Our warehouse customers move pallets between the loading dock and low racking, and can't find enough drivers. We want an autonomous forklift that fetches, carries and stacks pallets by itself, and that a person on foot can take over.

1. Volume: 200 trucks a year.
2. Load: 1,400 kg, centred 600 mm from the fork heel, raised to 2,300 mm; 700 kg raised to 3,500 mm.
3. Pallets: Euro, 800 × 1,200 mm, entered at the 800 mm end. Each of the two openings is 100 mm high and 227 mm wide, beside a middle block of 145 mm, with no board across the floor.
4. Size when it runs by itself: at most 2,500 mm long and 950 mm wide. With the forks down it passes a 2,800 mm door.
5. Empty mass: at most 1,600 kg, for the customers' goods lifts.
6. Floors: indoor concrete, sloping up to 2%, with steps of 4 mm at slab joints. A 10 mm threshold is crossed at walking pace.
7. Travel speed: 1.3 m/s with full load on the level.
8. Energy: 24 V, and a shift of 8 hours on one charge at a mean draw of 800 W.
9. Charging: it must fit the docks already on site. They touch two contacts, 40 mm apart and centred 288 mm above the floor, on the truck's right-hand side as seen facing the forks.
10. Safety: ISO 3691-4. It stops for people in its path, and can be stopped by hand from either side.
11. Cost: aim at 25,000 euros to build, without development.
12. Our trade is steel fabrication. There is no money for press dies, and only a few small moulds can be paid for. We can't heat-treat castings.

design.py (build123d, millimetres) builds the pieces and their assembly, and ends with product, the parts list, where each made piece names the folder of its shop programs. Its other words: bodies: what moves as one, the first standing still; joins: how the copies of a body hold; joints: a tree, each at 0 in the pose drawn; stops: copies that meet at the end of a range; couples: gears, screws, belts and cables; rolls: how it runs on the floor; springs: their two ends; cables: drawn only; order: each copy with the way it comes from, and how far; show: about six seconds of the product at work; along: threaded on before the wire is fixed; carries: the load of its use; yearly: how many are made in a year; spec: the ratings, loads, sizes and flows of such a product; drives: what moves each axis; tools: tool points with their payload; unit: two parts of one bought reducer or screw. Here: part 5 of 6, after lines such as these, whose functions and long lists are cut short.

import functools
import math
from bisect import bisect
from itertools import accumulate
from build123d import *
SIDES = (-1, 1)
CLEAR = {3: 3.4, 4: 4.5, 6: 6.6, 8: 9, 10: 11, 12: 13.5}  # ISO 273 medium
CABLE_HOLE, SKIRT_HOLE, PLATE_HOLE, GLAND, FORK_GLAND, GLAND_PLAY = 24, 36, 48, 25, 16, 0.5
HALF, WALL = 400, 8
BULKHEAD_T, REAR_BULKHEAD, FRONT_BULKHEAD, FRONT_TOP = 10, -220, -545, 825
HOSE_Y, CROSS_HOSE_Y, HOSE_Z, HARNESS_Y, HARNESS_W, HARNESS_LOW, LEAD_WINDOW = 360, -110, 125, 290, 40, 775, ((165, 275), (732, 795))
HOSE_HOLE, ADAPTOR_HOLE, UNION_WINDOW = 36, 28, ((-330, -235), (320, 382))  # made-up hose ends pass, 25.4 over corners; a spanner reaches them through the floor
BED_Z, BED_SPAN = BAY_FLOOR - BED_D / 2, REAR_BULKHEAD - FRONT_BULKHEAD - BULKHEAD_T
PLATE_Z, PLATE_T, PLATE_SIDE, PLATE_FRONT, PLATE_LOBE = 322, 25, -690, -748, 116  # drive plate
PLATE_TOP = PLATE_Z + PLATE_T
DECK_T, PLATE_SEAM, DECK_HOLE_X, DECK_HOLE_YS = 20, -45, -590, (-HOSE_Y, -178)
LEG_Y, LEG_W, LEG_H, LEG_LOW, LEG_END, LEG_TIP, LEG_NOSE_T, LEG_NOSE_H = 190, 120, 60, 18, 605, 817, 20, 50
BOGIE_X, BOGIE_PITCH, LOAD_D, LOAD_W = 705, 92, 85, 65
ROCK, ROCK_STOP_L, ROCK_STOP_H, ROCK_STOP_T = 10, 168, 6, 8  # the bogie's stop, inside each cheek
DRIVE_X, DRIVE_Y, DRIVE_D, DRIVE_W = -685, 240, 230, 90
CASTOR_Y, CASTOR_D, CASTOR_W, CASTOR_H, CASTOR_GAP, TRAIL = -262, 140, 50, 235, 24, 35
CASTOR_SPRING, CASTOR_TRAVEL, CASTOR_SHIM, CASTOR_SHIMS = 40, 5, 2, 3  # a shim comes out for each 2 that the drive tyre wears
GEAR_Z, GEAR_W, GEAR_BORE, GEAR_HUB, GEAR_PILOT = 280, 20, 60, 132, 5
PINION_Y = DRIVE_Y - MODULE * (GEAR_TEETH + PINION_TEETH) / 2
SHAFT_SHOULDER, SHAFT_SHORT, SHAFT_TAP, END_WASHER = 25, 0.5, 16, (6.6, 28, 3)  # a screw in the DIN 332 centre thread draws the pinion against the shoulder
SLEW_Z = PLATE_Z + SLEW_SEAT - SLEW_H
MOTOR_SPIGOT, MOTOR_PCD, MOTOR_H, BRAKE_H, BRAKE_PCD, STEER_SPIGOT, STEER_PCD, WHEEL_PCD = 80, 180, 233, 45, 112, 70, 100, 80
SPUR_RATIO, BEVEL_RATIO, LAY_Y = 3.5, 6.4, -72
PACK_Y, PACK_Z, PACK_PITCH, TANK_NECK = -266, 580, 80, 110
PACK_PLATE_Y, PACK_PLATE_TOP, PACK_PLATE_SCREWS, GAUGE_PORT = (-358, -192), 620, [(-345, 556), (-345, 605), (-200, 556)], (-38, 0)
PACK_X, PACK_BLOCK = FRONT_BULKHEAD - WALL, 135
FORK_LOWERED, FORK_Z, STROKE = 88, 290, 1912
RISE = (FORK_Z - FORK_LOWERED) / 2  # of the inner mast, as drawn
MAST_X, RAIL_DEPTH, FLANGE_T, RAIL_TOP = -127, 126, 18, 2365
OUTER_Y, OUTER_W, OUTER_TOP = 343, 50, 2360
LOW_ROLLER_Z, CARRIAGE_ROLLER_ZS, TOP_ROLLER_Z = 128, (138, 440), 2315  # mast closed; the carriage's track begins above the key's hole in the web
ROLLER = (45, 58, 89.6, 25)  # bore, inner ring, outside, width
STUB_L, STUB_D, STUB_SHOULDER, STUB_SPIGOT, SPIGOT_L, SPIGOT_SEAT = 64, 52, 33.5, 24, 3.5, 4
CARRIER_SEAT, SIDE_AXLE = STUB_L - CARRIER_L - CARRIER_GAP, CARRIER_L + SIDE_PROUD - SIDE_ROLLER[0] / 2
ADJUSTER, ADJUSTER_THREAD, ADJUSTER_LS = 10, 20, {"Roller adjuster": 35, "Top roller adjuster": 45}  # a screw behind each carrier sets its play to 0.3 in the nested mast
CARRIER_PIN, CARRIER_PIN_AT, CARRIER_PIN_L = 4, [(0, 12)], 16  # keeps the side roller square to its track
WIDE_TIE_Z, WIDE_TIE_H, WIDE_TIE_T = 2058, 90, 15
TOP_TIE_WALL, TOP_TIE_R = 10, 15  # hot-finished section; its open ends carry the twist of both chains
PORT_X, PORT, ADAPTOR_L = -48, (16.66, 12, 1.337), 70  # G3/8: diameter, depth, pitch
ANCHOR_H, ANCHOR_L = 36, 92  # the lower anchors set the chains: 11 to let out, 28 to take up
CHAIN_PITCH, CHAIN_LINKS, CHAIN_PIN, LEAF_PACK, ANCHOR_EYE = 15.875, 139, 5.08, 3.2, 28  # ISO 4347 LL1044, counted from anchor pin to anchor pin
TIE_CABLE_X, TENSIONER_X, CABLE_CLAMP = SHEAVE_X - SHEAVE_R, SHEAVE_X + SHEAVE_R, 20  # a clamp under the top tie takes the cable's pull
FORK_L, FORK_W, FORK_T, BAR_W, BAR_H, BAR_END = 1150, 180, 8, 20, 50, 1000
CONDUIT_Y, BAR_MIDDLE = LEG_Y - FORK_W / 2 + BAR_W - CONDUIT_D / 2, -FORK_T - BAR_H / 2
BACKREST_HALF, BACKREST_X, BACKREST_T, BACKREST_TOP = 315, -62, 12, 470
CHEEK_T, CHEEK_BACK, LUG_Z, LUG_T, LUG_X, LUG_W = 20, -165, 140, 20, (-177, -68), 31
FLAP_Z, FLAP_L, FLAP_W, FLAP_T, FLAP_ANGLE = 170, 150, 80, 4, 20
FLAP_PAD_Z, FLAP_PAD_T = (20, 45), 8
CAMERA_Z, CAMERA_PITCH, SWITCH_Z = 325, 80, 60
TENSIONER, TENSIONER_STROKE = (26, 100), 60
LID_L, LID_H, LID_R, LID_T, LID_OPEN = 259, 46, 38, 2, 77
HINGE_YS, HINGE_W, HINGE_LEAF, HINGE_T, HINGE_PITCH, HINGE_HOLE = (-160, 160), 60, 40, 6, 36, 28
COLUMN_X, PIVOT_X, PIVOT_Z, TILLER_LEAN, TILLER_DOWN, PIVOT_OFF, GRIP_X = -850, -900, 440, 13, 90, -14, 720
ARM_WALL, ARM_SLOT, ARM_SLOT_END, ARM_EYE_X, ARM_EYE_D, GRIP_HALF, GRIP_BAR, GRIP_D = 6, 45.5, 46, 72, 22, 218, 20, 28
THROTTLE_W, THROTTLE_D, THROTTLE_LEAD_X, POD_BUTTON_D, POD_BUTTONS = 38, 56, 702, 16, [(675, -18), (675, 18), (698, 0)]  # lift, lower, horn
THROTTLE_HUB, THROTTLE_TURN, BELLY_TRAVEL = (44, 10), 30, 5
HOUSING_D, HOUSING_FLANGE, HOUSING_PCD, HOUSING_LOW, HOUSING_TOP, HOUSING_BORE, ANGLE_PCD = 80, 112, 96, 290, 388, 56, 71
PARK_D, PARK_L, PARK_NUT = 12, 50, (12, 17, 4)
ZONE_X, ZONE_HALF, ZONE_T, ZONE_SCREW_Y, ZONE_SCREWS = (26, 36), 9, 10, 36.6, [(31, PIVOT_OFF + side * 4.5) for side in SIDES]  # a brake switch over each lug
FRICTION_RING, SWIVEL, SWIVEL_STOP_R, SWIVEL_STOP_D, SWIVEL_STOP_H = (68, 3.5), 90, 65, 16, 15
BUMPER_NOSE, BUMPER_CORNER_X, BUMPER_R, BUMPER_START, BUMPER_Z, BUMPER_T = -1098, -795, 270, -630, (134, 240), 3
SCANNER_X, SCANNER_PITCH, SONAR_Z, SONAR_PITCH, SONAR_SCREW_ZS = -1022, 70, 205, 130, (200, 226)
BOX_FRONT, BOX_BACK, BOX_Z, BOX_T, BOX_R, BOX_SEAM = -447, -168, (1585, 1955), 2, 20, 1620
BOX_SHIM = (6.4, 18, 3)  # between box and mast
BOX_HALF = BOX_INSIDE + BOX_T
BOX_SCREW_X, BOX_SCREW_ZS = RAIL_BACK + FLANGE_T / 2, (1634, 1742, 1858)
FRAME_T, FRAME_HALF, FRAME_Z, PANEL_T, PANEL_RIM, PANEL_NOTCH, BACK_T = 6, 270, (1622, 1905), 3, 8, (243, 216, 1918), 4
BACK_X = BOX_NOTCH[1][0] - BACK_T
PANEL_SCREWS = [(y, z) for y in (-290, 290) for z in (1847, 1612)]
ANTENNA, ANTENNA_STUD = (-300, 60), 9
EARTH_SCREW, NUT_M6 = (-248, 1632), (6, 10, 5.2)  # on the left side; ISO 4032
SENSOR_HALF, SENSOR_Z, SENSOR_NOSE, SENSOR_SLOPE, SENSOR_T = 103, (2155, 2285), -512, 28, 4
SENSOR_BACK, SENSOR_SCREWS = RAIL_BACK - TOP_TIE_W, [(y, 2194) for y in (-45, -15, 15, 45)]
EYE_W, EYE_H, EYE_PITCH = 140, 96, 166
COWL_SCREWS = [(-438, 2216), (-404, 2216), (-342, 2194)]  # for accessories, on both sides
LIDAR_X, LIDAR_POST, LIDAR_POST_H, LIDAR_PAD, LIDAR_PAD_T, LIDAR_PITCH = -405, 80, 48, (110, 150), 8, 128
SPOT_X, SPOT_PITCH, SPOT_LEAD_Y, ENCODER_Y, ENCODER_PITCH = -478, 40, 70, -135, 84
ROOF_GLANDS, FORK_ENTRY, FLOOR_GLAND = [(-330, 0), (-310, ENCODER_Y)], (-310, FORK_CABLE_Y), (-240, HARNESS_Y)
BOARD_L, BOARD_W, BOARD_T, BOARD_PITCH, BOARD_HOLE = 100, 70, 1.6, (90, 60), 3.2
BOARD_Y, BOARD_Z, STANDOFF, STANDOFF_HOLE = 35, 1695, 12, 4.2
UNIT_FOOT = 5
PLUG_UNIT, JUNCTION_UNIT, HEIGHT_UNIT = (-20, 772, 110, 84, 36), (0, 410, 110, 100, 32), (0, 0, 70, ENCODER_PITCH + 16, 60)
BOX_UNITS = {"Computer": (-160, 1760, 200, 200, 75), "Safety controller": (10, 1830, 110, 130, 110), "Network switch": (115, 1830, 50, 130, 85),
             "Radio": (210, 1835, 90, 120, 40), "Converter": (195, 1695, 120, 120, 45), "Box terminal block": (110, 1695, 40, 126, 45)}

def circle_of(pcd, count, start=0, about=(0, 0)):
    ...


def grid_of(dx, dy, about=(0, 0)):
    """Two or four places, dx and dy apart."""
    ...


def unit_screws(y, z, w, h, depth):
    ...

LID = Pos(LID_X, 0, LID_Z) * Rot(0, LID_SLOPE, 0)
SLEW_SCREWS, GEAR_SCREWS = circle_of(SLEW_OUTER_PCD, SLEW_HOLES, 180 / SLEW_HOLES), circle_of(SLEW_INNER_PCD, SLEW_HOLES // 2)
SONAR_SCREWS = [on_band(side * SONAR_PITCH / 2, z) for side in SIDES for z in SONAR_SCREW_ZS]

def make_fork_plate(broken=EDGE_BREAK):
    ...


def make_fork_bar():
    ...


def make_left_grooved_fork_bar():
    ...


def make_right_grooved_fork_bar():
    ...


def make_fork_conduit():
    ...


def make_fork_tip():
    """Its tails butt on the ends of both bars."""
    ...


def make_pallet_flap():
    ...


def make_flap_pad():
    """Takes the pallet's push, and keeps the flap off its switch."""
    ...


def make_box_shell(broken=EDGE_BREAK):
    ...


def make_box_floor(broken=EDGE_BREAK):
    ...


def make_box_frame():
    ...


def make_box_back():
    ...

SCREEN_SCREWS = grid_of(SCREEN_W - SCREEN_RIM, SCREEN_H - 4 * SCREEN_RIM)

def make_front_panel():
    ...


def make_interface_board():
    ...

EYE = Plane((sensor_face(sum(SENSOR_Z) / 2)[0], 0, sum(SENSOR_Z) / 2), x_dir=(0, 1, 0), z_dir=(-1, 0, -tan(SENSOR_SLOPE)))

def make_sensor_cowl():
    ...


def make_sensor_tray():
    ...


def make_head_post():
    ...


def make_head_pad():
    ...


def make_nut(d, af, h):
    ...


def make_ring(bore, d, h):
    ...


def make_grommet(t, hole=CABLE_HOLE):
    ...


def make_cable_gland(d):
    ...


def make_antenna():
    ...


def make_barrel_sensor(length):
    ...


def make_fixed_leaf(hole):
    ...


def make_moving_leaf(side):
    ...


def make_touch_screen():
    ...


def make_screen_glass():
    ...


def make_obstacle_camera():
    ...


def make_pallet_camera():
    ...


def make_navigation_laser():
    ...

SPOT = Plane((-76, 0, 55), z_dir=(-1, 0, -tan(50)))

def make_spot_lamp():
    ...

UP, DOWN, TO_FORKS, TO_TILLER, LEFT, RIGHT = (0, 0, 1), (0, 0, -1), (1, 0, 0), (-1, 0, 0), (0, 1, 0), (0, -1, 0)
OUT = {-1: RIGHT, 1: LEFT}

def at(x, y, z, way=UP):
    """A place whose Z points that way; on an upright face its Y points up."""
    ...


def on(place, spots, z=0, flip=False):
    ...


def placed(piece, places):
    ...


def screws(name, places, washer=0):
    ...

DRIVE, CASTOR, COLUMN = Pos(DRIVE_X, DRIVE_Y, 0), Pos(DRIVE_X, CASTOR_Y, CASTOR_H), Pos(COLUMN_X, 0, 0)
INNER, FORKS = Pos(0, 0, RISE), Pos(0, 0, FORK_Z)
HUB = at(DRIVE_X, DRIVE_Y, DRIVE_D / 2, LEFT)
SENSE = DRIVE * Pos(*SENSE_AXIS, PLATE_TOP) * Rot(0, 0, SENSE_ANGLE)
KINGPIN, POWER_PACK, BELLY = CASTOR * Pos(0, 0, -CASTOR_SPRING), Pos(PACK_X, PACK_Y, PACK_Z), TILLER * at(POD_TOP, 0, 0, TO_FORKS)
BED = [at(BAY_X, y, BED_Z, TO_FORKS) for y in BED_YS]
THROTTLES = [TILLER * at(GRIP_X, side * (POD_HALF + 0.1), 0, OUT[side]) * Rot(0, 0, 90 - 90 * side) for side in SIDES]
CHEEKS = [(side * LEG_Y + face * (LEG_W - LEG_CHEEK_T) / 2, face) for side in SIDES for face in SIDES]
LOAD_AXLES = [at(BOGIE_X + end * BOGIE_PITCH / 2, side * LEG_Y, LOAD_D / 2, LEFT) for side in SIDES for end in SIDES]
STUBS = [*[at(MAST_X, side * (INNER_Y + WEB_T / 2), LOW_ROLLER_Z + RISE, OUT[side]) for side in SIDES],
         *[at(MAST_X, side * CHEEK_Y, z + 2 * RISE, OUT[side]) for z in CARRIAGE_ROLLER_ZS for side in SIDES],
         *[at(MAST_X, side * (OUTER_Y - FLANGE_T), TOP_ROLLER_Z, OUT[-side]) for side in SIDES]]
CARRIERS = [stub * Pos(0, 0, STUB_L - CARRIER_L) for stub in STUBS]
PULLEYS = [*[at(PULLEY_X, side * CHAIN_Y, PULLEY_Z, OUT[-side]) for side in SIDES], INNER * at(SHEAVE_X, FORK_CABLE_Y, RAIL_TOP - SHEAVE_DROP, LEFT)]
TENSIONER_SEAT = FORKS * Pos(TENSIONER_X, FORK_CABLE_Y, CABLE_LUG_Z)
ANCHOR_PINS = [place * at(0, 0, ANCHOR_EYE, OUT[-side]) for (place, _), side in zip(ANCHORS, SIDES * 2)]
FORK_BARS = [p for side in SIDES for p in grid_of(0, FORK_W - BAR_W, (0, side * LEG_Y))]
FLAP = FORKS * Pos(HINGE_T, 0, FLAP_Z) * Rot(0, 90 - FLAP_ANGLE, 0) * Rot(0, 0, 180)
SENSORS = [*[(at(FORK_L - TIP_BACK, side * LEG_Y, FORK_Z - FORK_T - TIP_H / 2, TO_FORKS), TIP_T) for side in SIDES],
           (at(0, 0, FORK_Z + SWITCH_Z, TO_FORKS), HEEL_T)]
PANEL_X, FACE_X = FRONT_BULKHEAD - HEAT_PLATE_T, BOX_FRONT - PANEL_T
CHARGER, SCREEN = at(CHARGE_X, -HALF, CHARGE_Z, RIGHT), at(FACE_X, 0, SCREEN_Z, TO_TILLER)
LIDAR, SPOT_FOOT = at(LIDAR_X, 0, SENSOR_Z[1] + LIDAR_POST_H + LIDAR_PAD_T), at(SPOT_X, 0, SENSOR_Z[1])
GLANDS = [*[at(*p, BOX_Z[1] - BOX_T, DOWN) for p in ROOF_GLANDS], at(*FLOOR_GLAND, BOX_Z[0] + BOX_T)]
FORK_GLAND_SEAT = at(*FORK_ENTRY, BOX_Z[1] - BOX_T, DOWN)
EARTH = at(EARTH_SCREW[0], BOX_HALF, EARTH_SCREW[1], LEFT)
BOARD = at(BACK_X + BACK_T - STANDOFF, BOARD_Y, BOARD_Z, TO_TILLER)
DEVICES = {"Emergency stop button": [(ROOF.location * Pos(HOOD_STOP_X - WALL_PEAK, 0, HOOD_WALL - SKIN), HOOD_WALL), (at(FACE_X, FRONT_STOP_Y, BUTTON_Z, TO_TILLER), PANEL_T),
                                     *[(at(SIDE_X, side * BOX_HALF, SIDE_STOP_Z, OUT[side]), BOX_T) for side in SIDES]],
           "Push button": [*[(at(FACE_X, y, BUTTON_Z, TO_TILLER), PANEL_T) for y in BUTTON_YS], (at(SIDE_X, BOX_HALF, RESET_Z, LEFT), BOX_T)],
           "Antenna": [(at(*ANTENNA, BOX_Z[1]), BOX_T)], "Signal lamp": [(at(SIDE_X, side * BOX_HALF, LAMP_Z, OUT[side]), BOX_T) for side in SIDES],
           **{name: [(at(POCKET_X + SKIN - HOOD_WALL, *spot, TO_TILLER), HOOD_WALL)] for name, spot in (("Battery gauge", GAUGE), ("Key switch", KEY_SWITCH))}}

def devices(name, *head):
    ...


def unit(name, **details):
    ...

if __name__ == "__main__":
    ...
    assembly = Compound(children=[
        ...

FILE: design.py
        *screws("Junction box screw", [FORKS * at(BACKREST_X - UNIT_FOOT, *p, TO_TILLER) for p in unit_screws(*JUNCTION_UNIT)]),  # Junction box screw
        *placed(make_fork_plate(), on(FORKS, grid_of(0, 2 * LEG_Y))),  # Fork plate
        *placed(make_fork_bar(), on(FORKS, FORK_BARS[::3])),  # Fork bar
        FORKS * Pos(*FORK_BARS[1]) * make_right_grooved_fork_bar(),  # Right grooved fork bar-1
        FORKS * Pos(*FORK_BARS[2]) * make_left_grooved_fork_bar(),  # Left grooved fork bar-1
        *placed(make_fork_conduit(), on(FORKS, grid_of(0, 2 * CONDUIT_Y), BAR_MIDDLE)),  # Fork conduit
        *placed(make_fork_tip(), on(FORKS, grid_of(0, 2 * LEG_Y), -FORK_T)),  # Fork tip
        *placed(make_barrel_sensor(50), [place for place, _ in SENSORS[:2]]),  # Fork photocell
        SENSORS[2][0] * make_barrel_sensor(50),  # Pallet switch-1
        *placed(make_nut(18, 24, 4), [place * Pos(0, 0, -grip - 4) for place, grip in SENSORS] + [TENSIONER_SEAT * Pos(0, 0, WALL)]),  # Sensor nut
        FORKS * Pos(HINGE_T, 0, FLAP_Z) * Rot(0, 180, 0) * make_fixed_leaf(CLEAR[6]),  # Flap hinge base-1
        FLAP * make_moving_leaf(-1),  # Flap hinge leaf-1
        FLAP * make_pallet_flap(),  # Pallet flap-1
        FORKS * make_flap_pad(),  # Flap pad-1
        *screws("Flap hinge screw", on(at(HINGE_T, 0, FORK_Z + FLAP_Z + HINGE_HOLE, TO_FORKS), grid_of(HINGE_PITCH, 0))),  # Flap hinge screw
        *screws("Flap screw", on(FLAP, grid_of(0, HINGE_PITCH, (-HINGE_HOLE, 0)), FLAP_T)),  # Flap screw
        at(BACKREST_X + BACKREST_T, 0, FORK_Z + CAMERA_Z, TO_FORKS) * make_pallet_camera(),  # Pallet camera-1
        *screws("Pallet camera screw", on(at(BACKREST_X, 0, FORK_Z + CAMERA_Z, TO_TILLER), grid_of(CAMERA_PITCH, 0))),  # Pallet camera screw
        Pos(0, 0, 0) * make_box_shell(),  # Box shell-1
        Pos(0, 0, 0) * make_box_floor(),  # Box floor-1
        Pos(0, 0, 0) * make_box_back(),  # Box back-1
        Pos(BOX_FRONT, 0, 0) * make_box_frame(),  # Box frame-1
        Pos(BOX_FRONT, 0, 0) * make_front_panel(),  # Front panel-1
        *placed(make_ring(*BOX_SHIM), [at(BOX_SCREW_X, side * OUTER_Y, z, OUT[side]) for side in SIDES for z in BOX_SCREW_ZS]),  # Box shim
        *screws("Box screw", [at(BOX_SCREW_X, side * BOX_HALF, z, OUT[side]) for side in SIDES for z in BOX_SCREW_ZS]),  # Box screw
        *screws("Earth screw", [EARTH]),  # Earth screw
        EARTH * at(0, 0, -BOX_T, DOWN) * make_nut(*NUT_M6),  # Earth nut-1
        *screws("Front panel screw", [at(FACE_X, *p, TO_TILLER) for p in PANEL_SCREWS]),  # Front panel screw
        *placed(make_cable_gland(GLAND), GLANDS),  # Cable gland
        *placed(make_nut(GLAND, 30, 4), [place * Pos(0, 0, -BOX_T - 4) for place in GLANDS]),  # Gland nut
        FORK_GLAND_SEAT * make_cable_gland(FORK_GLAND),  # Fork cable gland-1
        FORK_GLAND_SEAT * Pos(0, 0, -BOX_T - 4) * make_nut(FORK_GLAND, 22, 4),  # Fork gland nut-1
        SCREEN * make_touch_screen(),  # Touch screen-1
        SCREEN * make_screen_glass(),  # Screen glass-1
        *screws("Screen screw", on(SCREEN, SCREEN_SCREWS, -PANEL_T, True)),  # Screen screw
        *devices("Emergency stop button", (30, 0), (30, 14), (46, 16), (46, 32, 10)),  # Emergency stop button
        *devices("Push button", (28, 0), (28, 6, 3)),  # Push button
        *devices("Signal lamp", (76, 0), (76, 8), (70, 8), (70, 50, 22)),  # Signal lamp
        *devices("Battery gauge", (52, 0), (52, 8, 3)),  # Battery gauge
        *devices("Key switch", (30, 0), (30, 8), (18, 10), (18, 16)),  # Key switch
        at(*ANTENNA, BOX_Z[1]) * make_antenna(),  # Antenna-1
        *placed(make_nut(22, 27, 5), [place * Pos(0, 0, -grip - 5) for group in DEVICES.values() for place, grip in group]),  # Ring nut
        unit("Computer", fins=11),  # Computer-1
        unit("Safety controller"),  # Safety controller-1
        unit("Network switch"),  # Network switch-1
        unit("Radio"),  # Radio-1
        unit("Converter", fins=7),  # Converter-1
        unit("Box terminal block"),  # Box terminal block-1
        *screws("Electronics screw", [at(BACK_X - UNIT_FOOT, *p, TO_TILLER) for u in BOX_UNITS.values() for p in unit_screws(*u)]),  # Electronics screw
        BOARD * make_interface_board(),  # Interface board-1
        *placed(make_ring(3, STANDOFF_HOLE, STANDOFF), on(BOARD, grid_of(*BOARD_PITCH), -STANDOFF)),  # Standoff
        *screws("Board screw", on(BOARD, grid_of(*BOARD_PITCH), BOARD_T)),  # Board screw
        Pos(0, 0, 0) * make_sensor_cowl(),  # Sensor cowl-1
        Pos(0, 0, 0) * make_sensor_tray(),  # Sensor tray-1
        *placed(make_grommet(SENSOR_T), [at(LIDAR_X, 0, SENSOR_Z[1] - SENSOR_T, DOWN), at(*ROOF_GLANDS[0], SENSOR_Z[0], DOWN), at(SPOT_X, SPOT_LEAD_Y, SENSOR_Z[1])]),  # Head grommet
        Pos(LIDAR_X, 0, SENSOR_Z[1]) * make_head_post(),  # Head post-1
        LIDAR * Pos(0, 0, -LIDAR_PAD_T) * make_head_pad(),  # Head pad-1
        *screws("Sensor head screw", [at(SENSOR_BACK - SENSOR_T, *p, TO_TILLER) for p in SENSOR_SCREWS]),  # Sensor head screw
        *screws("Cowl screw", [at(x, side * SENSOR_HALF, z, OUT[side]) for side in SIDES for x, z in COWL_SCREWS]),  # Cowl screw
        EYE.location * make_obstacle_camera(),  # Obstacle camera-1
        *screws("Obstacle camera screw", on(EYE.location, grid_of(EYE_PITCH, 0), UNIT_FOOT)),  # Obstacle camera screw
        LIDAR * make_navigation_laser(),  # Navigation lidar-1
        LIDAR * Pos(0, 0, 135) * make_ring(0, 60, 36),  # Lidar window-1
        *screws("Laser screw", on(LIDAR, grid_of(0, LIDAR_PITCH), UNIT_FOOT)),  # Laser screw
        SPOT_FOOT * make_spot_lamp(),  # Spot lamp-1
        SPOT_FOOT * SPOT.offset(30).location * make_ring(0, 88, 8),  # Spot lens-1
        *screws("Spot lamp screw", on(SPOT_FOOT, grid_of(0, SPOT_PITCH), UNIT_FOOT)),  # Spot lamp screw
    ])


# ---------------------------------------------------------------- product
WHITE, DARK, BLACK, STEEL = "#f1f2f5 paint", "#3b424a paint", "black plastic", "zinc steel"
S355, S235, DC01, C45 = "structural steel S355", "mild steel S235", "steel DC01", "steel C45"
MADE = [(S355, WHITE, ["Right wall", "Left wall", "Rear bulkhead", "Cross beam", "Front bulkhead", "Bay floor", "Drive plate", "Castor deck", "Castor post", "Castor pad", "Nose plate", "Nose gusset",
                       "Outrigger", "Outrigger cheek", "Bogie stop", "Outrigger nose", "Right mast seat", "Left mast seat", "Bumper rest", "Swivel stop", "Battery guide", "Encoder shelf", "Pack plate"]),
        (S235, WHITE, ["Side cover", "Skirt", "Hood bracket", "Bumper band", "Bumper deck", "Box frame", "Box back"]),
        (DC01, WHITE, ["Box shell", "Box floor"]),
        (S355, DARK, ["Right outer rail", "Left outer rail", "Mast tie", "Wide tie", "Top tie", "Inner web", "Inner flange", "Inner tie", "Top beam", "Beam rib", "Pulley hanger", "Sheave hanger",
                      "Roller stub", "Heel plate", "Heel post", "Carriage cheek", "Backrest", "Chain lug", "Fork plate", "Tiller column", "Tiller lug", "Tiller stop", "Turret base", "Bay keeper",
                      "Heel bar", "Flap pad", "Carriage catch", "Tiller toe", "Park bracket", "Cable lug", "Fork tip", "Right grooved fork bar", "Left grooved fork bar"]),
        (S355, WHITE, ["Fork bar"]),
        (S235, DARK, ["Ram clamp", "Fork conduit", "Pallet flap", "Right ram shield", "Left ram shield", "Front panel", "Sensor cowl", "Sensor tray", "Head post", "Head pad"]),
        (S355, STEEL, ["Bogie link", "Column housing"]),
        (DC01, STEEL, ["Castor shim"]),
        (S235, "#474b54 paint", ["Bay lid", "Lid rib"]),
        (C45, STEEL, ["Bogie pin", "Wheel axle", "Tiller pin", "Pulley pin", "Top stub"]),
        ("alloy steel 42CrMo4", "blackened steel", ["Steering gear", "Steering pinion"]),
        ("acetal (POM)", BLACK, ["Cable pulley"]),
        ("aluminium 5052-H32", "aluminium", ["Controller panel"]),
        ("aluminium 6061-T6", "aluminium", ["Grip bar"]),
        ("aluminium A356", WHITE, ["Tiller arm"]),
        ("ABS", "#474b54 plastic", ["Hood"]),
        ("ABS", "#f1f2f5 plastic", ["Turret cover"]),
        ("PA6-GF30", "#474b54 plastic", ["Tiller head front", "Tiller head back"]),
        ("PC", "clear", ["Mast guard"]),
        ("FR4", "green plastic", ["Interface board", "Tiller board"])]


def tapped(d, spots, z0, z1, plane=Plane.XY, male=False, pitch=None):
    pitch = pitch or {3: 0.5, 4: 0.7, 6: 1, 8: 1.25, 10: 1.5, 12: 1.75, 16: 1, 18: 1, 20: 1.5, 22: 1, 25: 1.5}[d]
    return [{"male": male, "d": d, "pitch": pitch, "from": plane.from_local_coords((x, y, z0)), "to": plane.from_local_coords((x, y, z1))} for x, y in spots]


def bought(name, finish, grams, threads=None, **more):
    return {"bought": name, "finish": finish, "grams": grams, **({"threads": threads} if threads else {}), **more}


CENTRE = [(0, 0)]
GEARBOX = "steerable spur and bevel wheel gearbox 22.4:1, 400 N m, oil bath, tapered roller bearings, lip seals, input splined to ISO 14"
MOTOR = "AC traction motor 24 V 1.5 kW, 4.8 N m at 3000 rpm, IP54, shaft splined to ISO 14"
STEER = "planetary gear motor 24 V 400 W with absolute encoder, 46 N m at 75 rpm"  # 1.27 N m, 40:1, 90% efficient
SLEWING, TWIN = "crossed roller slewing bearing RU148G, 90 x 210 x 25, sealed", "sprung twin swivel castor 140 x 50, polyurethane, 1200 kg, disc springs set to 4.5 kN, 5 travel to a solid stop"
PACK = "hydraulic power pack 24 V 3 kW, gear pump 10 L/min, 200 bar relief, check and proportional lowering valves, 5 L tank"
RAM = "single-acting hydraulic cylinder, 35 plunger, 1912 stroke, 200 bar, G3/8 port with hose-burst valve"
BATTERY, CHARGE = "lead-acid traction battery 24 V 360 Ah, 12 cells 4 PzS 360 in a steel tray", "charging contact plate 24 V 100 A, two poles"
MAST_ROLLER, SIDE_UNIT = "mast roller, sealed cylindrical roller bearing 45 x 89.6 x 25", "mast side roller 26 x 16 on sealed needles, in a sliding 34 carrier with a pin hole"
CHAIN_ROLLER = "leaf chain roller 25 x 82 x 27 for LL1044, full-complement cylindrical rollers, sealed and greased for life, 50 kN static"
WHEEL_ANGLE = "absolute multi-turn slewing ring encoder, two channels, 24 V, with a pinion of module 3, 16 teeth"
BED_ROLLER, TENSION_UNIT = "heavy conveyor roller 40 x 270, sealed ball bearings, spindle tapped M8, 300 kg", "spring cable tensioner with gland, 60 stroke, 40 to 80 N"
THROTTLE, BELLY_UNIT = "butterfly throttle for a 20 bar, Hall sensor, spring-centred", "belly reversing switch 24 V, spring return, two positively opening NC contacts and one NO"
FRICTION_HINGE, SPRING_HINGE = "torque hinge 60 x 80, 3.5 N m", "spring hinge 60 x 80 with stop, 0.5 N m"
DISPLAY, LASER, SPOT_LAMP = "10.4 inch touch screen 24 V 10 W", "navigation lidar 24 V 10 W, 30 m, Ethernet", "blue LED spot lamp 24 V 10 W on a tilting bracket"
NECK, BARREL = tapped(22, CENTRE, 0, -16, male=True), tapped(18, CENTRE, 0, -50, male=True)
BASE_HOLES = tapped(6, grid_of(HINGE_PITCH, 0, (0, -HINGE_HOLE)), HINGE_T, 0, Plane.YZ)
LEAF_HOLES = {side: tapped(6, grid_of(0, HINGE_PITCH, (-HINGE_HOLE, 0)), side * HINGE_T, 0) for side in SIDES}
BOUGHT = {
    "Load wheel": bought("polyurethane load wheel 85 x 65 on a steel core, 800 kg", "#8a5a3c plastic", 950),
    "Wheel bearing inner": {"bought": "BEARING 6204"}, "Wheel bearing outer": {"bought": "BEARING 6204"}, "Axle ring": bought("support ring DIN 988 S 20 x 28 x 2", "steel", 5),
    **{f"Column bearing {ring}": bought("sealed ball bearing 6007-2RS, 35 x 62 x 14", "steel", grams) for ring, grams in (("inner", 55), ("outer", 100))},
    "Castor plate": bought(TWIN, STEEL, 2900), "Castor kingpin": bought(TWIN, STEEL, 1100), "Castor fork": bought(TWIN, STEEL, 3000), "Castor wheel": bought(TWIN, "#8a5a3c plastic", 2400),
    "Gearbox case": bought(GEARBOX, "black paint", 11000, tapped(8, GEAR_SCREWS, GEAR_Z, GEAR_Z - 16), material="ductile iron"),
    "Gearbox input": bought(GEARBOX, "steel", 400), "Gearbox layshaft": bought(GEARBOX, "steel", 1400),
    "Gearbox output": bought(GEARBOX, "steel", 3500, tapped(12, circle_of(WHEEL_PCD, 5), 5, -10.8)),
    "Drive wheel": bought("polyurethane drive wheel 230 x 90 on an iron centre, 1500 kg", "#4a3a32 plastic", 9000),
    "Slewing bearing inner": bought(SLEWING, "steel", 2100), "Slewing bearing outer": bought(SLEWING, "steel", 2800),
    "Wheel angle encoder": bought(WHEEL_ANGLE, "aluminium", 300), "Wheel angle pinion": bought(WHEEL_ANGLE, "steel", 220),
    "Traction motor stator": bought(MOTOR, "aluminium", 14000, tapped(6, circle_of(BRAKE_PCD, 3), MOTOR_H, MOTOR_H - 14)), "Traction motor rotor": bought(MOTOR, "steel", 3900),
    "Traction brake": bought("spring-applied brake 24 V 30 W, 16 N m", "blackened steel", 2600, tapped(4, circle_of(ANGLE_PCD, 2, 90), BRAKE_H, BRAKE_H - 10)),
    "Traction encoder": bought("hollow-shaft incremental encoder, two channels, 24 V", BLACK, 150), "Tiller encoder": bought("hollow-shaft absolute encoder, two channels, 24 V", BLACK, 150),
    "Steering motor": bought(STEER, "black paint", 3900), "Steering motor shaft": bought(STEER, "steel", 500, tapped(6, CENTRE, SHAFT_SHORT, SHAFT_SHORT + SHAFT_TAP)),
    "Pinion key": bought("parallel key DIN 6885 B 6 x 6 x 32", "steel", 9), "Pinion washer": bought("shaft end washer 6.6 x 28 x 3", STEEL, 14),
    "Power pack": bought(PACK, "grey paint", 17000, tapped(8, grid_of(PACK_PITCH, 0), 0, -18, Plane.YZ) + tapped(12, [GAUGE_PORT], -PACK_BLOCK, 14 - PACK_BLOCK, Plane.YZ, pitch=1.5)),
    "Oil tank": bought(PACK, "white plastic", 4200),
    "Pressure sensor": bought("pressure transmitter 250 bar, M12 x 1.5, two channels of 4 to 20 mA", "stainless steel", 90, tapped(12, CENTRE, 0, -12, male=True, pitch=1.5)),
    "Port adaptor": bought("long straight hydraulic adaptor G3/8 with a captive seal, 400 bar", STEEL, 170, tapped(PORT[0], CENTRE, 0, 1 - PORT[1], male=True, pitch=PORT[2])),
    "Traction inverter": bought("combined controller 24 V, AC traction 250 A and DC pump chopper 250 A, with brake, valve and contactor outputs, CAN", BLACK, 2800),
    "Steering controller": bought("servo drive 24 V 50 A, CAN", "aluminium", 700),
    **{name: bought("contactor 24 V 250 A with mirror contact and coil suppressor", BLACK, 670) for name in ("Main contactor", "Safety contactor")},
    "Pump contactor": bought("contactor 24 V 250 A with coil suppressor", BLACK, 650), "Fuse block": bought("fuse block: 250 A main, 125 A charging, 40 A steering, 10 A control", BLACK, 250),
    "Charge contactor": bought("contactor 24 V 125 A with coil suppressor", BLACK, 350),
    "Horn": bought("horn 24 V 12 W", BLACK, 200), "Terminal block": bought("terminal block, 60 poles, with keyed plugs", "grey plastic", 250),
    "Box terminal block": bought("three-level terminal block, 60 poles, with keyed plugs", "grey plastic", 250),
    "Junction box": bought("sensor junction box, four M12 sockets and a hybrid trunk socket, IP67", BLACK, 220),
    "Cable tensioner": bought(TENSION_UNIT, STEEL, 220, tapped(18, CENTRE, 0, 15, male=True)), "Tensioner plunger": bought(TENSION_UNIT, STEEL, 90),
    "Bed roller spindle": bought(BED_ROLLER, STEEL, 600, [t for end in SIDES for t in tapped(8, CENTRE, end * BED_SPAN / 2, end * (BED_SPAN / 2 - 20))]),
    "Bed roller": bought(BED_ROLLER, STEEL, 850), "Battery buffer": bought("self-adhesive rubber buffer 50 x 9", "black rubber", 20, material="rubber EPDM"),
    "Supply plug": bought("keyed power connector 320 A", "grey plastic", 450),
    "Battery tray": bought(BATTERY, "#c4c6ca paint", 45000), "Battery cells": bought(BATTERY, "#1d6f62 plastic", 243000),
    "Charging plate": bought(CHARGE, "#14b5a5 plastic", 450), "Charging contact": bought(CHARGE, "copper", 60),
    "Lid hinge base": bought(FRICTION_HINGE, STEEL, 110, BASE_HOLES), "Lid hinge leaf": bought(FRICTION_HINGE, STEEL, 110, LEAF_HOLES[1]),
    "Flap hinge base": bought(SPRING_HINGE, "blackened steel", 110), "Flap hinge leaf": bought(SPRING_HINGE, "blackened steel", 110, LEAF_HOLES[-1]),
    **{f"{name} circlip": bought(f"circlip DIN 471 {size}", "blackened steel", grams)
       for name, size, grams in (("Column", "35 x 1.5", 4), ("Pulley", "25 x 1.2", 2), ("Tiller", "16 x 1", 1), ("Roller", "45 x 1.75", 8))},
    "Tiller bush": bought("oiled sintered bronze bush ISO 2795, 16 x 20 x 12", "bronze", 10), "Gas spring": bought("damped gas spring 14/28, 50 stroke, 252 long, 1800 N, with eyes", "black paint", 450),
    "Tiller washer": bought("bronze thrust washer 16 x 26, 1.5 to 4 thick, chosen at assembly", "bronze", 8),
    "Bogie bush": bought("wrapped PTFE-lined steel bush ISO 3547, 20 x 23 x 10", "steel", 8), "Box shim": bought("shim pack 6.4 x 18, 1 to 5 thick, chosen at assembly", STEEL, 5),
    "Lower eye pin": bought("spring pin ISO 8752 8 x 40", "blackened steel", 10, material="spring steel"),
    "Upper eye pin": bought("spring pin ISO 8752 10 x 75", "blackened steel", 29, material="spring steel"), "Friction ring": {"bought": "ORING 68x3.5"},
    "Brake switch": bought("inductive block switch 18 x 10 x 10, shielded face of 6, 2 mm range, 24 V, PNP", BLACK, 10, tapped(3, ZONE_SCREWS, -ARM_SLOT / 2, ZONE_T - ARM_SLOT / 2, Plane.XZ)),
    "Park switch": bought("inductive safety switch M12, 4 mm range on all metals, two monitored outputs, 24 V", STEEL, 35, tapped(PARK_D, CENTRE, 0, PARK_L, male=True, pitch=1)),
    "Park switch nut": bought("thin nut M12 x 1", STEEL, 4, tapped(PARK_D, CENTRE, 0, PARK_NUT[2], pitch=1)),
    "Throttle hub": bought(THROTTLE, "#f4664a plastic", 40, tapped(6, [(0, THROTTLE_HUB[1] / 2)], THROTTLE_HUB[0] / 2, GRIP_BAR / 2, Plane.YZ)),
    "Throttle": bought(THROTTLE, "#f4664a plastic", 50),
    "Grip": bought("rubber grip 20 x 28 x 125", "black rubber", 45, material="rubber"),
    "Belly switch": bought(BELLY_UNIT, "#f9803f plastic", 50), "Belly switch cap": bought(BELLY_UNIT, "#f9803f plastic", 60),
    **{name: bought("push button 16, 24 V", BLACK, 8, tapped(16, CENTRE, 0, -16, male=True)) for name in ("Lift button", "Horn button")},
    "Button nut": bought("ring nut M16 x 1", BLACK, 1, tapped(16, CENTRE, 0, 3)), "Cover washer": bought("large washer ISO 7093 M6", STEEL, 3),
    **{name: bought(f"set screw ISO 4026 M{ADJUSTER} x {length} with a DIN 267-28 locking patch", "blackened steel", round(0.5 * length), tapped(ADJUSTER, CENTRE, 0, -length, male=True))
       for name, length in ADJUSTER_LS.items()},
    "Carrier pin": {"bought": f"ISO2338 {CARRIER_PIN}x{CARRIER_PIN_L}"},
    "Top switch": bought("inductive limit switch M18, 8 mm range, 24 V", STEEL, 40, tapped(18, CENTRE, 0, -WIDE_TIE_T, male=True)),
    "Antenna": bought("Wi-Fi puck antenna, 2.4 and 5 GHz", BLACK, 60, tapped(22, CENTRE, 0, -ANTENNA_STUD, male=True)),
    "Front safety edge": bought("self-adhesive safety edge 30 x 18, formed to the bumper", "black rubber", 600, material="rubber EPDM"),
    "Side safety edge": bought("self-adhesive safety edge 30 x 21 x 465", "black rubber", 200, material="rubber EPDM"),
    "Safety scanner": bought("safety laser scanner 24 V 6 W, 3 m field", "#c9cbce paint", 1200, tapped(6, grid_of(0, SCANNER_PITCH), 0, -12)),
    "Ultrasonic sensor": bought("ultrasonic distance sensor 24 V", BLACK, 100, [t for plane in SONAR_SCREWS for t in tapped(4, CENTRE, -BUMPER_T, -12, plane)]),
    "Chain pulley hub": bought(CHAIN_ROLLER, "steel", 270), "Chain pulley": bought(CHAIN_ROLLER, "steel", 740),
    "Side roller carrier": bought(SIDE_UNIT, "steel", 110), "Side roller": bought(SIDE_UNIT, "steel", 70),
    "Mast roller inner": bought(MAST_ROLLER, "steel", 140), "Mast roller outer": bought(MAST_ROLLER, "steel", 740),
    "Lift cylinder barrel": bought(RAM, DARK, 17500, tapped(PORT[0], [(0, HOSE_Z)], PORT_X, PORT_X + PORT[1], Plane.YZ, pitch=PORT[2])),
    "Lift cylinder rod": bought(RAM, "chrome", 15500, tapped(12, CENTRE, RAIL_TOP, RAIL_TOP - 26)),
    "Chain anchor": bought("leaf chain anchor M12 for LL1044", "blackened steel", 180, tapped(12, CENTRE, -2, -ANCHOR_L, male=True)), "Anchor nut": {"bought": "ISO4032 M12"},
    "Lift chain end": bought(f"end link of a leaf chain ISO 4347 LL1044, {CHAIN_LINKS} links with both ends, 44 kN", "blackened steel", 18),
    "Anchor pin": bought("anchor pin 5.08 x 23 for LL1044", "blackened steel", 4), "Anchor clip": {"bought": "DIN6799 4"},
    "Anchor washer": bought("thick washer DIN 6340 M12", STEEL, 33), "Harness clip": bought("rubber-lined P-clip for three cables of 7", STEEL, 8),
    "Height encoder": bought("absolute draw-wire encoder 2.5 m, 24 V, SSI", "aluminium", 600), "Fork encoder": bought("absolute draw-wire encoder 4 m, 24 V, SSI", "aluminium", 700),
    "Fork photocell": bought("photocell M18, 24 V", BLACK, 50, BARREL), "Pallet switch": bought("inductive proximity switch M18, 8 mm range, 24 V", STEEL, 60, BARREL),
    "Sensor nut": bought("thin nut M18 x 1", STEEL, 7, tapped(18, CENTRE, 0, 4)), "Ring nut": bought("ring nut M22 x 1", BLACK, 2, tapped(22, CENTRE, 0, 5)),
    "Pallet camera": bought("3D pallet camera 24 V 8 W, Ethernet", "#55575a paint", 500, tapped(6, grid_of(CAMERA_PITCH, 0), 0, 12)),
    **{f"{name} grommet": bought(f"rubber grommet {hole} x {hole - 6} for a wall of {t}", "black rubber", round(hole * (t + 8) / 100), material="rubber")
       for name, hole, t in (("Head", CABLE_HOLE, SENSOR_T), ("Tie", CABLE_HOLE, TOP_TIE_WALL), ("Hose", HOSE_HOLE, BULKHEAD_T), ("Deck", HOSE_HOLE, DECK_T),
                             ("Plate", PLATE_HOLE, PLATE_T), ("Skirt", SKIRT_HOLE, WALL))},
    "Window grommet": bought("rubber edge strip for a wall of 10, 320 long", "black rubber", 20, material="rubber"),
    "Cable gland": bought("cable gland M25 with a multi-hole insert", BLACK, 18, tapped(GLAND, CENTRE, 0, -8, male=True)),
    "Fork cable gland": bought("cable gland M16, for 4 to 10", BLACK, 8, tapped(FORK_GLAND, CENTRE, 0, -8, male=True, pitch=1.5)),
    "Cable clamp": bought("brass cable gland M20 x 1.5 with a two-screw strain relief saddle, for 7 to 13", "nickel", 60, tapped(CABLE_CLAMP, CENTRE, 0, -TOP_TIE_WALL, male=True)),
    "Fork gland nut": bought("lock nut M16 x 1.5", "white plastic", 2, tapped(FORK_GLAND, CENTRE, 0, 4, pitch=1.5)),
    "Gland nut": bought("lock nut M25 x 1.5", "white plastic", 3, tapped(GLAND, CENTRE, 0, 4)),
    "Touch screen": bought(DISPLAY, "#1f2f66 plastic", 1300, tapped(4, SCREEN_SCREWS, 0, 8)), "Screen glass": bought(DISPLAY, "#dcf1fb plastic", 150),
    "Emergency stop button": bought("emergency stop button 22, two NC contacts", "#e8323a plastic", 60, NECK), "Push button": bought("push button 22, 24 V", "stainless steel", 35, NECK),
    "Signal lamp": bought("LED signal lamp 70, 24 V 2 W", "#c01f3c plastic", 90, NECK), "Battery gauge": bought("charge gauge and hour meter 52, 24 V", BLACK, 50, NECK),
    "Key switch": bought("key selector 22: off, manual, automatic, with a contact for each mode", BLACK, 50, NECK),
    "Computer": bought("fanless computer 24 V 35 W with inertial unit", "black paint", 2400), "Safety controller": bought("safety controller 24 V, two channels, with encoder and analogue inputs", "yellow plastic", 700),
    "Network switch": bought("Ethernet switch, 8 ports, 24 V", "grey paint", 350), "Radio": bought("Wi-Fi client 24 V", "grey plastic", 300),
    "Converter": bought("isolated DC converter 24 V to 24 V 200 W", "aluminium", 650), "Standoff": {"bought": "STANDOFF M3x12"}, "Earth nut": {"bought": "ISO4032 M6"},
    "Obstacle camera": bought("3D obstacle camera 24 V 6 W, Ethernet", BLACK, 450),
    "Navigation lidar": bought(LASER, "#6d7073 paint", 1200), "Lidar window": bought(LASER, "#c01f3c plastic", 100),
    "Spot lamp": bought(SPOT_LAMP, "black paint", 550), "Spot lens": bought(SPOT_LAMP, "#2a5cff plastic", 50)}


def each(name, first, last=None):
    """Copies 1 to first of a piece, or first to last."""
    return [f"{name}-{k}" for k in (range(1, first + 1) if last is None else range(first, last + 1))]


def joined(kind, one, *others):
    return [[one, other, kind] for other in others]


def hinge(name, base, place, axis, **more):
    return {"name": name, "type": "hinge", "on": base, "moves": name, "at": place, "axis": axis, **more}


def sprung(name, base, place, axis, travel, *pair):
    """The slide inside a bought unit that has a spring of its own."""
    return {"name": name, "type": "slide", "on": base, "moves": name, "at": place, "axis": axis, "range": travel, "holds_by": list(pair)}


def put(way, travel, *copies):
    return {"put": list(copies), "from": way, "travel": travel}


def from_both_sides(name, count, travel):
    return [put(RIGHT, travel, *each(name, count // 2)), put(LEFT, travel, *each(name, count // 2 + 1, count))]


def group(name, first, *steps):
    return {"group": name, "steps": [{"put": first.split(", ")}, *steps]}


def way_of(place, sign=1):
    return Plane(place).z_dir * sign


ADJUSTERS = each("Roller adjuster", 6) + each("Top roller adjuster", 2)


def roller_parts(k):
    return [f"Mast roller inner-{k}", f"Roller circlip-{k}", f"Carrier pin-{k}", f"Side roller carrier-{k}", ADJUSTERS[k - 1]]


def fit_roller(k):
    way = way_of(STUBS[k - 1])
    return [put(way, 40, f"Mast roller inner-{k}", f"Mast roller outer-{k}"), put(way, 10, f"Roller circlip-{k}"), put(way, 45, f"Carrier pin-{k}"),
            put(way, 35, f"Side roller carrier-{k}", f"Side roller-{k}")]


def set_play(*rollers):
    """Once the frames are nested, each adjuster is run in until its side roller touches, and backed off a fifth of a turn."""
    return [put(way_of(STUBS[k - 1], -1), 60, ADJUSTERS[k - 1]) for k in rollers]


def fit_chain_end(k):
    way = way_of(ANCHOR_PINS[k - 1])
    return [put(UP, 20, f"Lift chain end-{k}"), put(way, 30, f"Anchor pin-{k}"), put(-Plane(ANCHOR_PINS[k - 1]).x_dir, 15, f"Anchor clip-{k}")]


HANGER_COPIES = each("Pulley hanger", 4) + each("Sheave hanger", 2)
DEVICE_COPIES = {f"{name}-{k}": place for name, places in DEVICES.items() for k, (place, _) in enumerate(places, 1)}


def fit_devices(*copies, inward=40, onward=()):
    return [step for copy in copies for step in (put(way_of(DEVICE_COPIES[copy]), 40, copy),
                                                 {"put": [f"Ring nut-{list(DEVICE_COPIES).index(copy) + 1}"], "path": [way_of(DEVICE_COPIES[copy], -inward), *onward]})]


def fit_bogie(k):
    wheels = [group(f"load wheel {n}", f"Load wheel-{n}", put(RIGHT, 20, f"Wheel bearing inner-{2 * n - 1}", f"Wheel bearing outer-{2 * n - 1}"),
                    put(LEFT, 90, f"Wheel axle-{n}"), put(LEFT, 35, f"Wheel bearing inner-{2 * n}", f"Wheel bearing outer-{2 * n}"),
                    put(RIGHT, 20, f"Axle ring-{2 * n - 1}"), put(LEFT, 20, f"Axle ring-{2 * n}")) for n in (2 * k - 1, 2 * k)]
    links = [group(f"link {n}", f"Bogie link-{n}", put(LEFT, 15, f"Bogie bush-{n}")) for n in (2 * k - 1, 2 * k)]
    return [*wheels, *links, group(f"bogie {k}", f"@link {2 * k - 1}", put(LEFT, 20, f"@load wheel {2 * k - 1}"), put(LEFT, 100, f"@load wheel {2 * k}"), put(LEFT, 20, f"@link {2 * k}"),
                                   put(TO_FORKS, 25, *each("Axle set screw", 2 * k - 1, 2 * k)), put(TO_TILLER, 25, *each("Axle set screw", 2 * k + 3, 2 * k + 4))),
            put(DOWN, 100, f"@bogie {k}"), *[put(way, 35, f"Bogie pin-{n}") for way, n in ((RIGHT, 2 * k - 1), (LEFT, 2 * k))],
            put(UP, 30, *each("Bogie set screw", 2 * k - 1, 2 * k))]


def fit_pulley(k, *copies):
    way = way_of(PULLEYS[k - 1])
    return [put(DOWN, 120, *copies), put(-way, 60, f"Pulley pin-{k}"), put(-way, 20, f"Pulley pin screw-{k}"), put(way, 8, f"Pulley circlip-{k}")]


BODIES = {
    "chassis": ["Rear bulkhead-1"],
    "steering": ["Gearbox case-1", "Steering gear-1", "Slewing bearing inner-1", *each("Gear screw", 6)],
    "traction": ["Gearbox output-1", "Drive wheel-1", *each("Wheel bolt", 5)],
    "layshaft": ["Gearbox layshaft-1"],
    "traction rotor": ["Traction motor rotor-1", "Gearbox input-1"],
    "pinion": ["Steering motor shaft-1", "Steering pinion-1", "Pinion key-1", "Pinion washer-1", "Pinion screw-1"],
    "wheel angle": ["Wheel angle pinion-1"],
    "castor travel": ["Castor kingpin-1"],
    "castor": ["Castor fork-1"],
    **{f"bed roller {k}": [f"Bed roller-{k}"] for k in range(1, 5)},
    **{f"castor wheel {k}": [f"Castor wheel-{k}"] for k in (1, 2)},
    **{f"bogie {k}": [*each("Bogie link", 2 * k - 1, 2 * k), *each("Wheel axle", 2 * k - 1, 2 * k), *each("Wheel bearing inner", 4 * k - 3, 4 * k), *each("Bogie bush", 2 * k - 1, 2 * k),
                      *each("Axle set screw", 2 * k - 1, 2 * k), *each("Axle set screw", 2 * k + 3, 2 * k + 4), *each("Axle ring", 4 * k - 3, 4 * k)] for k in (1, 2)},
    **{f"load wheel {k}": [f"Load wheel-{k}", *each("Wheel bearing outer", 2 * k - 1, 2 * k)] for k in range(1, 5)},
    "inner mast": [*each("Inner web", 2), *each("Inner flange", 4), "Inner tie-1", "Top beam-1", "Beam rib-1", *HANGER_COPIES, *each("Pulley pin", 3),
                   *each("Pulley pin screw", 3), *each("Chain pulley hub", 2), *each("Pulley circlip", 3), *each("Roller stub", 2), *roller_parts(1), *roller_parts(2),
                   *each("Lift cylinder rod", 2), *each("Ram bolt", 2), *each("Carriage catch", 2)],

    "carriage": ["Heel plate-1", *each("Heel post", 2), *each("Carriage cheek", 2), "Backrest-1", *each("Chain lug", 2), *each("Fork plate", 2), *each("Fork bar", 2),
                 *each("Fork tip", 2), *each("Roller stub", 3, 6), *[p for k in range(3, 7) for p in roller_parts(k)], *each("Chain anchor", 3, 4), *each("Anchor nut", 3, 4),
                 *each("Anchor nut", 7, 10), *each("Fork photocell", 2), "Pallet switch-1", *each("Sensor nut", 4), "Flap hinge base-1", *each("Flap hinge screw", 2),
                 "Pallet camera-1", *each("Pallet camera screw", 2), *each("Heel bar", 2), *each("Fork conduit", 2), "Flap pad-1", "Right grooved fork bar-1", "Left grooved fork bar-1",
                 *each("Cable lug", 2), "Cable tensioner-1", "Junction box-1", *each("Junction box screw", 2), *each("Lift chain end", 3, 4), *each("Anchor pin", 3, 4), *each("Anchor clip", 3, 4)],
    "cable take-up": ["Tensioner plunger-1"],
    "pulley 1": ["Chain pulley-1"], "pulley 2": ["Chain pulley-2"], "pulley 3": ["Cable pulley-1"],
    **{f"side roller {k}": [f"Side roller-{k}"] for k in range(1, 9)},
    **{f"mast roller {k}": [f"Mast roller outer-{k}"] for k in range(1, 9)},
    "pallet flap": ["Flap hinge leaf-1", "Pallet flap-1", *each("Flap screw", 2)],
    "lid": ["Bay lid-1", *each("Lid rib", 2), *each("Lid hinge leaf", 2), *each("Lid screw", 4), *each("Cover washer", 3, 6)],
    "tiller swivel": ["Tiller column-1", *each("Column bearing inner", 2), "Column circlip-1", *each("Tiller lug", 2), "Tiller stop-1", "Turret base-1", "Turret cover-1", *each("Turret screw", 2),
                      "Tiller pin-1", *each("Tiller circlip", 2), "Lower eye pin-1", "Tiller toe-1", "Swivel stop-3", "Friction ring-1", *each("Tiller washer", 2),
                      "Jack screw-1", "Park bracket-1", "Park switch-1", *each("Park switch nut", 2)],
    "throttle 1": ["Throttle-1"], "throttle 2": ["Throttle-2"], "belly switch": ["Belly switch cap-1"],
    "tiller pitch": ["Tiller arm-1", *each("Tiller bush", 2), "Upper eye pin-1", "Gas spring-1", "Grip bar-1", *each("Throttle hub", 2), *each("Grip", 2),
                     *each("Throttle set screw", 2), *each("Grip screw", 2), "Belly switch-1", *each("Lift button", 2), "Horn button-1", *each("Button nut", 3), "Tiller head front-1",
                     "Tiller head back-1", *each("Tiller head screw", 2), "Tiller board-1", *each("Tiller board screw", 4), *each("Brake switch", 2), *each("Brake switch screw", 4)]}

# MIG welds, and TIG on the control box
JOINS = [
    *[j for wall in ("Right wall-1", "Left wall-1") for j in joined("weld", wall, "Rear bulkhead-1", "Cross beam-1", "Front bulkhead-1", "Bay floor-1", "Skirt-1")],
    *joined("weld", "Drive plate-1", "Left wall-1", "Castor deck-1"), *joined("weld", "Castor deck-1", "Right wall-1", "Front bulkhead-1"),
    *joined("weld", "Side cover-1", "Right wall-1"), *joined("weld", "Bay floor-1", "Rear bulkhead-1", "Front bulkhead-1"),
    *joined("weld", "Rear bulkhead-1", "Cross beam-1", *each("Battery guide", 2)), *joined("weld", "Front bulkhead-1", *each("Battery guide", 3, 4)),
    *joined("weld", "Encoder shelf-1", *each("Outrigger", 2)), *joined("weld", "Bay lid-1", *each("Lid rib", 2)), *joined("glue", "Right wall-1", *each("Battery buffer", 2)),
    *joined("weld", "Front bulkhead-1", "Drive plate-1", *each("Hood bracket", 2)), *joined("weld", "Castor post-1", "Castor deck-1", "Castor pad-1"),
    *joined("weld", "Skirt-1", "Nose plate-1", *each("Nose gusset", 2), *each("Bumper rest", 4)), *joined("weld", "Nose plate-1", *each("Nose gusset", 2), *each("Swivel stop", 2)),
    *[j for k, side in ((1, "Right"), (2, "Left")) for j in (
        *joined("weld", f"Outrigger-{k}", "Rear bulkhead-1", "Front bulkhead-1", f"{side} mast seat-1", *each("Outrigger cheek", 2 * k - 1, 2 * k)),
        *joined("weld", f"Outrigger nose-{k}", *each("Outrigger cheek", 2 * k - 1, 2 * k)), *joined("weld", f"{side} mast seat-1", "Rear bulkhead-1", f"{side} wall-1"),
        *joined("weld", f"{side} outer rail-1", *each("Mast tie", 2), "Wide tie-1", "Top tie-1"),
        *joined("weld", f"Inner web-{k}", f"Inner flange-{k}", f"Inner flange-{k + 2}", f"Roller stub-{k}", "Top beam-1"),
        *joined("weld", f"Inner flange-{k}", "Inner tie-1", "Top beam-1"), *joined("weld", f"Inner flange-{k + 2}", "Top beam-1", f"Carriage catch-{k}"),
        *joined("weld", f"Heel bar-{k}", "Heel plate-1", f"Carriage cheek-{k}", f"Fork plate-{k}"),
        *[j for bar in (f"Fork bar-{k}", f"{side} grooved fork bar-1") for j in joined("weld", bar, "Heel plate-1", f"Heel bar-{k}", f"Fork plate-{k}", f"Fork tip-{k}")],
        *joined("weld", f"Carriage cheek-{k}", "Heel plate-1", "Backrest-1", f"Chain lug-{k}", f"Cable lug-{k}", f"Roller stub-{k + 2}", f"Roller stub-{k + 4}"),
        *joined("weld", f"Fork plate-{k}", "Heel plate-1", f"Fork tip-{k}"), *joined("weld", f"{side} grooved fork bar-1", f"Fork conduit-{k}"),
        *joined("press", f"Column bearing inner-{k}", "Tiller column-1"), *joined("press", f"Column bearing outer-{k}", "Column housing-1"),
        *joined("glue", f"Side safety edge-{k}", f"{side} wall-1"))],  # the safety edges have adhesive foam tape
    *joined("weld", "Top beam-1", "Beam rib-1", *HANGER_COPIES), *joined("weld", "Heel plate-1", *each("Heel post", 2), "Flap pad-1"),
    *joined("weld", "Tiller toe-1", *each("Tiller lug", 2)), *joined("weld", "Turret base-1", "Swivel stop-3"),
    *joined("weld", "Tiller column-1", "Turret base-1", "Park bracket-1", *each("Tiller lug", 2)), *joined("weld", "Tiller stop-1", "Tiller column-1", *each("Tiller lug", 2)),
    *joined("weld", "Bumper band-1", "Bumper deck-1"), *joined("glue", "Bumper band-1", "Front safety edge-1"),
    *joined("weld", "Box shell-1", "Box floor-1", "Box back-1", "Box frame-1"), *joined("weld", "Box floor-1", "Box back-1", "Box frame-1"),
    *joined("weld", "Sensor cowl-1", "Sensor tray-1", "Head post-1"), *joined("weld", "Head post-1", "Head pad-1"),
    *[j for k in range(1, 5) for j in (
        *joined("weld", f"Outrigger cheek-{k}", f"Bogie stop-{k}"), *joined("press", f"Load wheel-{k}", *each("Wheel bearing outer", 2 * k - 1, 2 * k)),
        *joined("press", f"Wheel axle-{k}", *each("Wheel bearing inner", 2 * k - 1, 2 * k)), *joined("press", f"Bogie link-{k}", f"Bogie bush-{k}"))],
    *[j for k, stub in enumerate(each("Roller stub", 6) + each("Top stub", 2), 1)
      for j in (*joined("press", stub, f"Mast roller inner-{k}", f"Carrier pin-{k}"), [f"Roller circlip-{k}", stub, "snap"])],
    *[[f"Pulley circlip-{k}", f"Pulley pin-{k}", "snap"] for k in (1, 2, 3)], *[[f"Anchor clip-{k}", f"Anchor pin-{k}", "snap"] for k in range(1, 5)],
    *joined("snap", "Tiller column-1", "Column circlip-1"), *joined("snap", "Tiller pin-1", *each("Tiller circlip", 2)),
    *joined("press", "Tiller arm-1", *each("Tiller bush", 2), "Upper eye pin-1"), *joined("press", "Lower eye pin-1", *each("Tiller lug", 2)),  # the spring pins are drawn as fitted, and are 0.5 larger when free
    *joined("press", "Grip bar-1", *each("Grip", 2)),
    *joined("press", "Box back-1", *each("Standoff", 4))]

LIFT = [-RISE, STROKE - RISE]
FLAP_SHUT = FLAP_ANGLE - math.degrees(math.atan((FLAP_PAD_T - HINGE_T) / (FLAP_Z - FLAP_PAD_Z[1])))
ROLLER_BASES = ["inner mast"] * 2 + ["carriage"] * 4 + ["chassis"] * 2
SPRUNG = [sprung("castor travel", "chassis", KINGPIN.position, UP, [0, CASTOR_TRAVEL], "Castor plate-1", "Castor kingpin-1"),
          sprung("cable take-up", "carriage", TENSIONER_SEAT.position, UP, [-TENSIONER_STROKE / 2, TENSIONER_STROKE / 2], "Cable tensioner-1", "Tensioner plunger-1"),
          sprung("belly switch", "tiller pitch", BELLY.position, way_of(BELLY, -1), [0, BELLY_TRAVEL], "Belly switch-1", "Belly switch cap-1")]
JOINTS = [
    hinge("steering", "chassis", DRIVE.position + Vector(0, 0, SLEW_Z), UP, range=[-90, 90]),  # limited by its controller; no cable turns with it
    hinge("traction", "steering", HUB.position, LEFT),
    hinge("layshaft", "steering", (DRIVE_X, DRIVE_Y + LAY_Y, DRIVE_D), UP),
    hinge("traction rotor", "chassis", (DRIVE_X, DRIVE_Y, PLATE_TOP), UP),
    hinge("pinion", "chassis", (DRIVE_X, PINION_Y, PLATE_TOP), UP),
    hinge("wheel angle", "chassis", SENSE.position, UP),
    *[hinge(f"bed roller {k}", "chassis", place.position, TO_FORKS) for k, place in enumerate(BED, 1)],
    SPRUNG[0], hinge("castor", "castor travel", KINGPIN.position, UP),
    *[hinge(f"castor wheel {k}", "castor", (DRIVE_X + TRAIL, CASTOR_Y + side * (CASTOR_GAP + CASTOR_W) / 2, CASTOR_D / 2), LEFT) for k, side in enumerate(SIDES, 1)],
    *[hinge(f"bogie {k}", "chassis", (BOGIE_X, side * LEG_Y, LOAD_D / 2), LEFT, range=[-ROCK, ROCK]) for k, side in enumerate(SIDES, 1)],
    *[hinge(f"load wheel {k}", f"bogie {(k + 1) // 2}", axle.position, LEFT) for k, axle in enumerate(LOAD_AXLES, 1)],
    {"name": "lift", "type": "slide", "on": "chassis", "moves": "inner mast", "at": (MAST_X, 0, TOP_ROLLER_Z), "axis": UP, "range": LIFT},
    {"name": "forks", "type": "slide", "on": "inner mast", "moves": "carriage", "at": (MAST_X, 0, FORK_Z + LUG_Z), "axis": UP, "range": LIFT},
    *[hinge(f"pulley {k}", "inner mast", pulley.position, LEFT) for k, pulley in enumerate(PULLEYS, 1)],
    *[hinge(f"mast roller {k}", base, (stub * Pos(0, 0, STUB_SHOULDER + ROLLER[3] / 2)).position, LEFT)
      for k, (stub, base) in enumerate(zip(STUBS, ROLLER_BASES), 1)],
    *[hinge(f"side roller {k}", base, (carrier * Pos(0, 0, SIDE_AXLE)).position, TO_FORKS) for k, (carrier, base) in enumerate(zip(CARRIERS, ROLLER_BASES), 1)],
    hinge("pallet flap", "carriage", FLAP.position, LEFT, range=[0, FLAP_SHUT], holds_by=["Flap hinge base-1", "Flap hinge leaf-1"]),
    hinge("lid", "chassis", LID.position, LEFT, range=[0, LID_OPEN], holds_by=["Lid hinge base-1", "Lid hinge leaf-1"]),
    hinge("tiller swivel", "chassis", (COLUMN_X, 0, HOUSING_TOP), UP, range=[-SWIVEL, SWIVEL], holds_by=["Friction ring-1", "Column housing-1"]),
    hinge("tiller pitch", "tiller swivel", (PIVOT_X, 0, PIVOT_Z), RIGHT, range=[0, TILLER_DOWN]),
    *[hinge(f"throttle {k}", "tiller pitch", (place * Pos(0, 0, THROTTLE_W / 2)).position, LEFT, range=[-THROTTLE_TURN, THROTTLE_TURN], holds_by=[f"Throttle hub-{k}", f"Throttle-{k}"])
      for k, place in enumerate(THROTTLES, 1)],
    *SPRUNG[1:]]

ORDER = [
    {"put": ["Rear bulkhead-1"]}, put(DOWN, 60, *each("Outrigger", 2)), put(DOWN, 60, "Right mast seat-1", "Left mast seat-1"),
    put(DOWN, 60, "Encoder shelf-1"), put(TO_TILLER, 50, "Bay floor-1", "Cross beam-1", *each("Battery guide", 2)),
    group("front bulkhead", "Front bulkhead-1", put(TO_FORKS, 20, *each("Battery guide", 3, 4))), put(TO_TILLER, 50, "@front bulkhead"),
    group("drive plate", "Drive plate-1", put(RIGHT, 30, "Castor deck-1"), put(DOWN, 30, "Castor post-1"), put(DOWN, 30, "Castor pad-1")), put(TO_TILLER, 50, "@drive plate"),
    put(TO_TILLER, 50, *each("Hood bracket", 2)), put(RIGHT, 50, "Right wall-1"), put(LEFT, 50, "Left wall-1"), put(RIGHT, 20, "Side cover-1"),
    group("skirt", "Skirt-1", put(TO_FORKS, 50, "Nose plate-1"), put(TO_FORKS, 150, *each("Nose gusset", 2)), put(TO_TILLER, 20, *each("Bumper rest", 4)),
          put(UP, 20, *each("Swivel stop", 2))), put(TO_TILLER, 250, "@skirt"),
    *[step for k, (_, face) in enumerate(CHEEKS, 1) for step in (group(f"leg cheek {k}", f"Outrigger cheek-{k}", put(OUT[-face], 20, f"Bogie stop-{k}")), put(TO_FORKS, 30, f"@leg cheek {k}"))],
    put(TO_FORKS, 30, *each("Outrigger nose", 2)),
    put(TO_TILLER, 30, *each("Hose grommet", 2), "Skirt grommet-1", "Window grommet-1"), put(UP, 40, *each("Deck grommet", 2), "Plate grommet-1"),
    *fit_bogie(1), *fit_bogie(2),
    *[put(DOWN, 200, f"Bed roller spindle-{k}", f"Bed roller-{k}") for k in range(1, 5)], put(TO_TILLER, 35, *each("Bed roller screw", 4)), put(TO_FORKS, 35, *each("Bed roller screw", 5, 8)),
    put(LEFT, 800, *each("Battery buffer", 2)), put(UP, 80, "Fork encoder-1"), put(UP, 80, *each("Height encoder screw", 3, 4)),
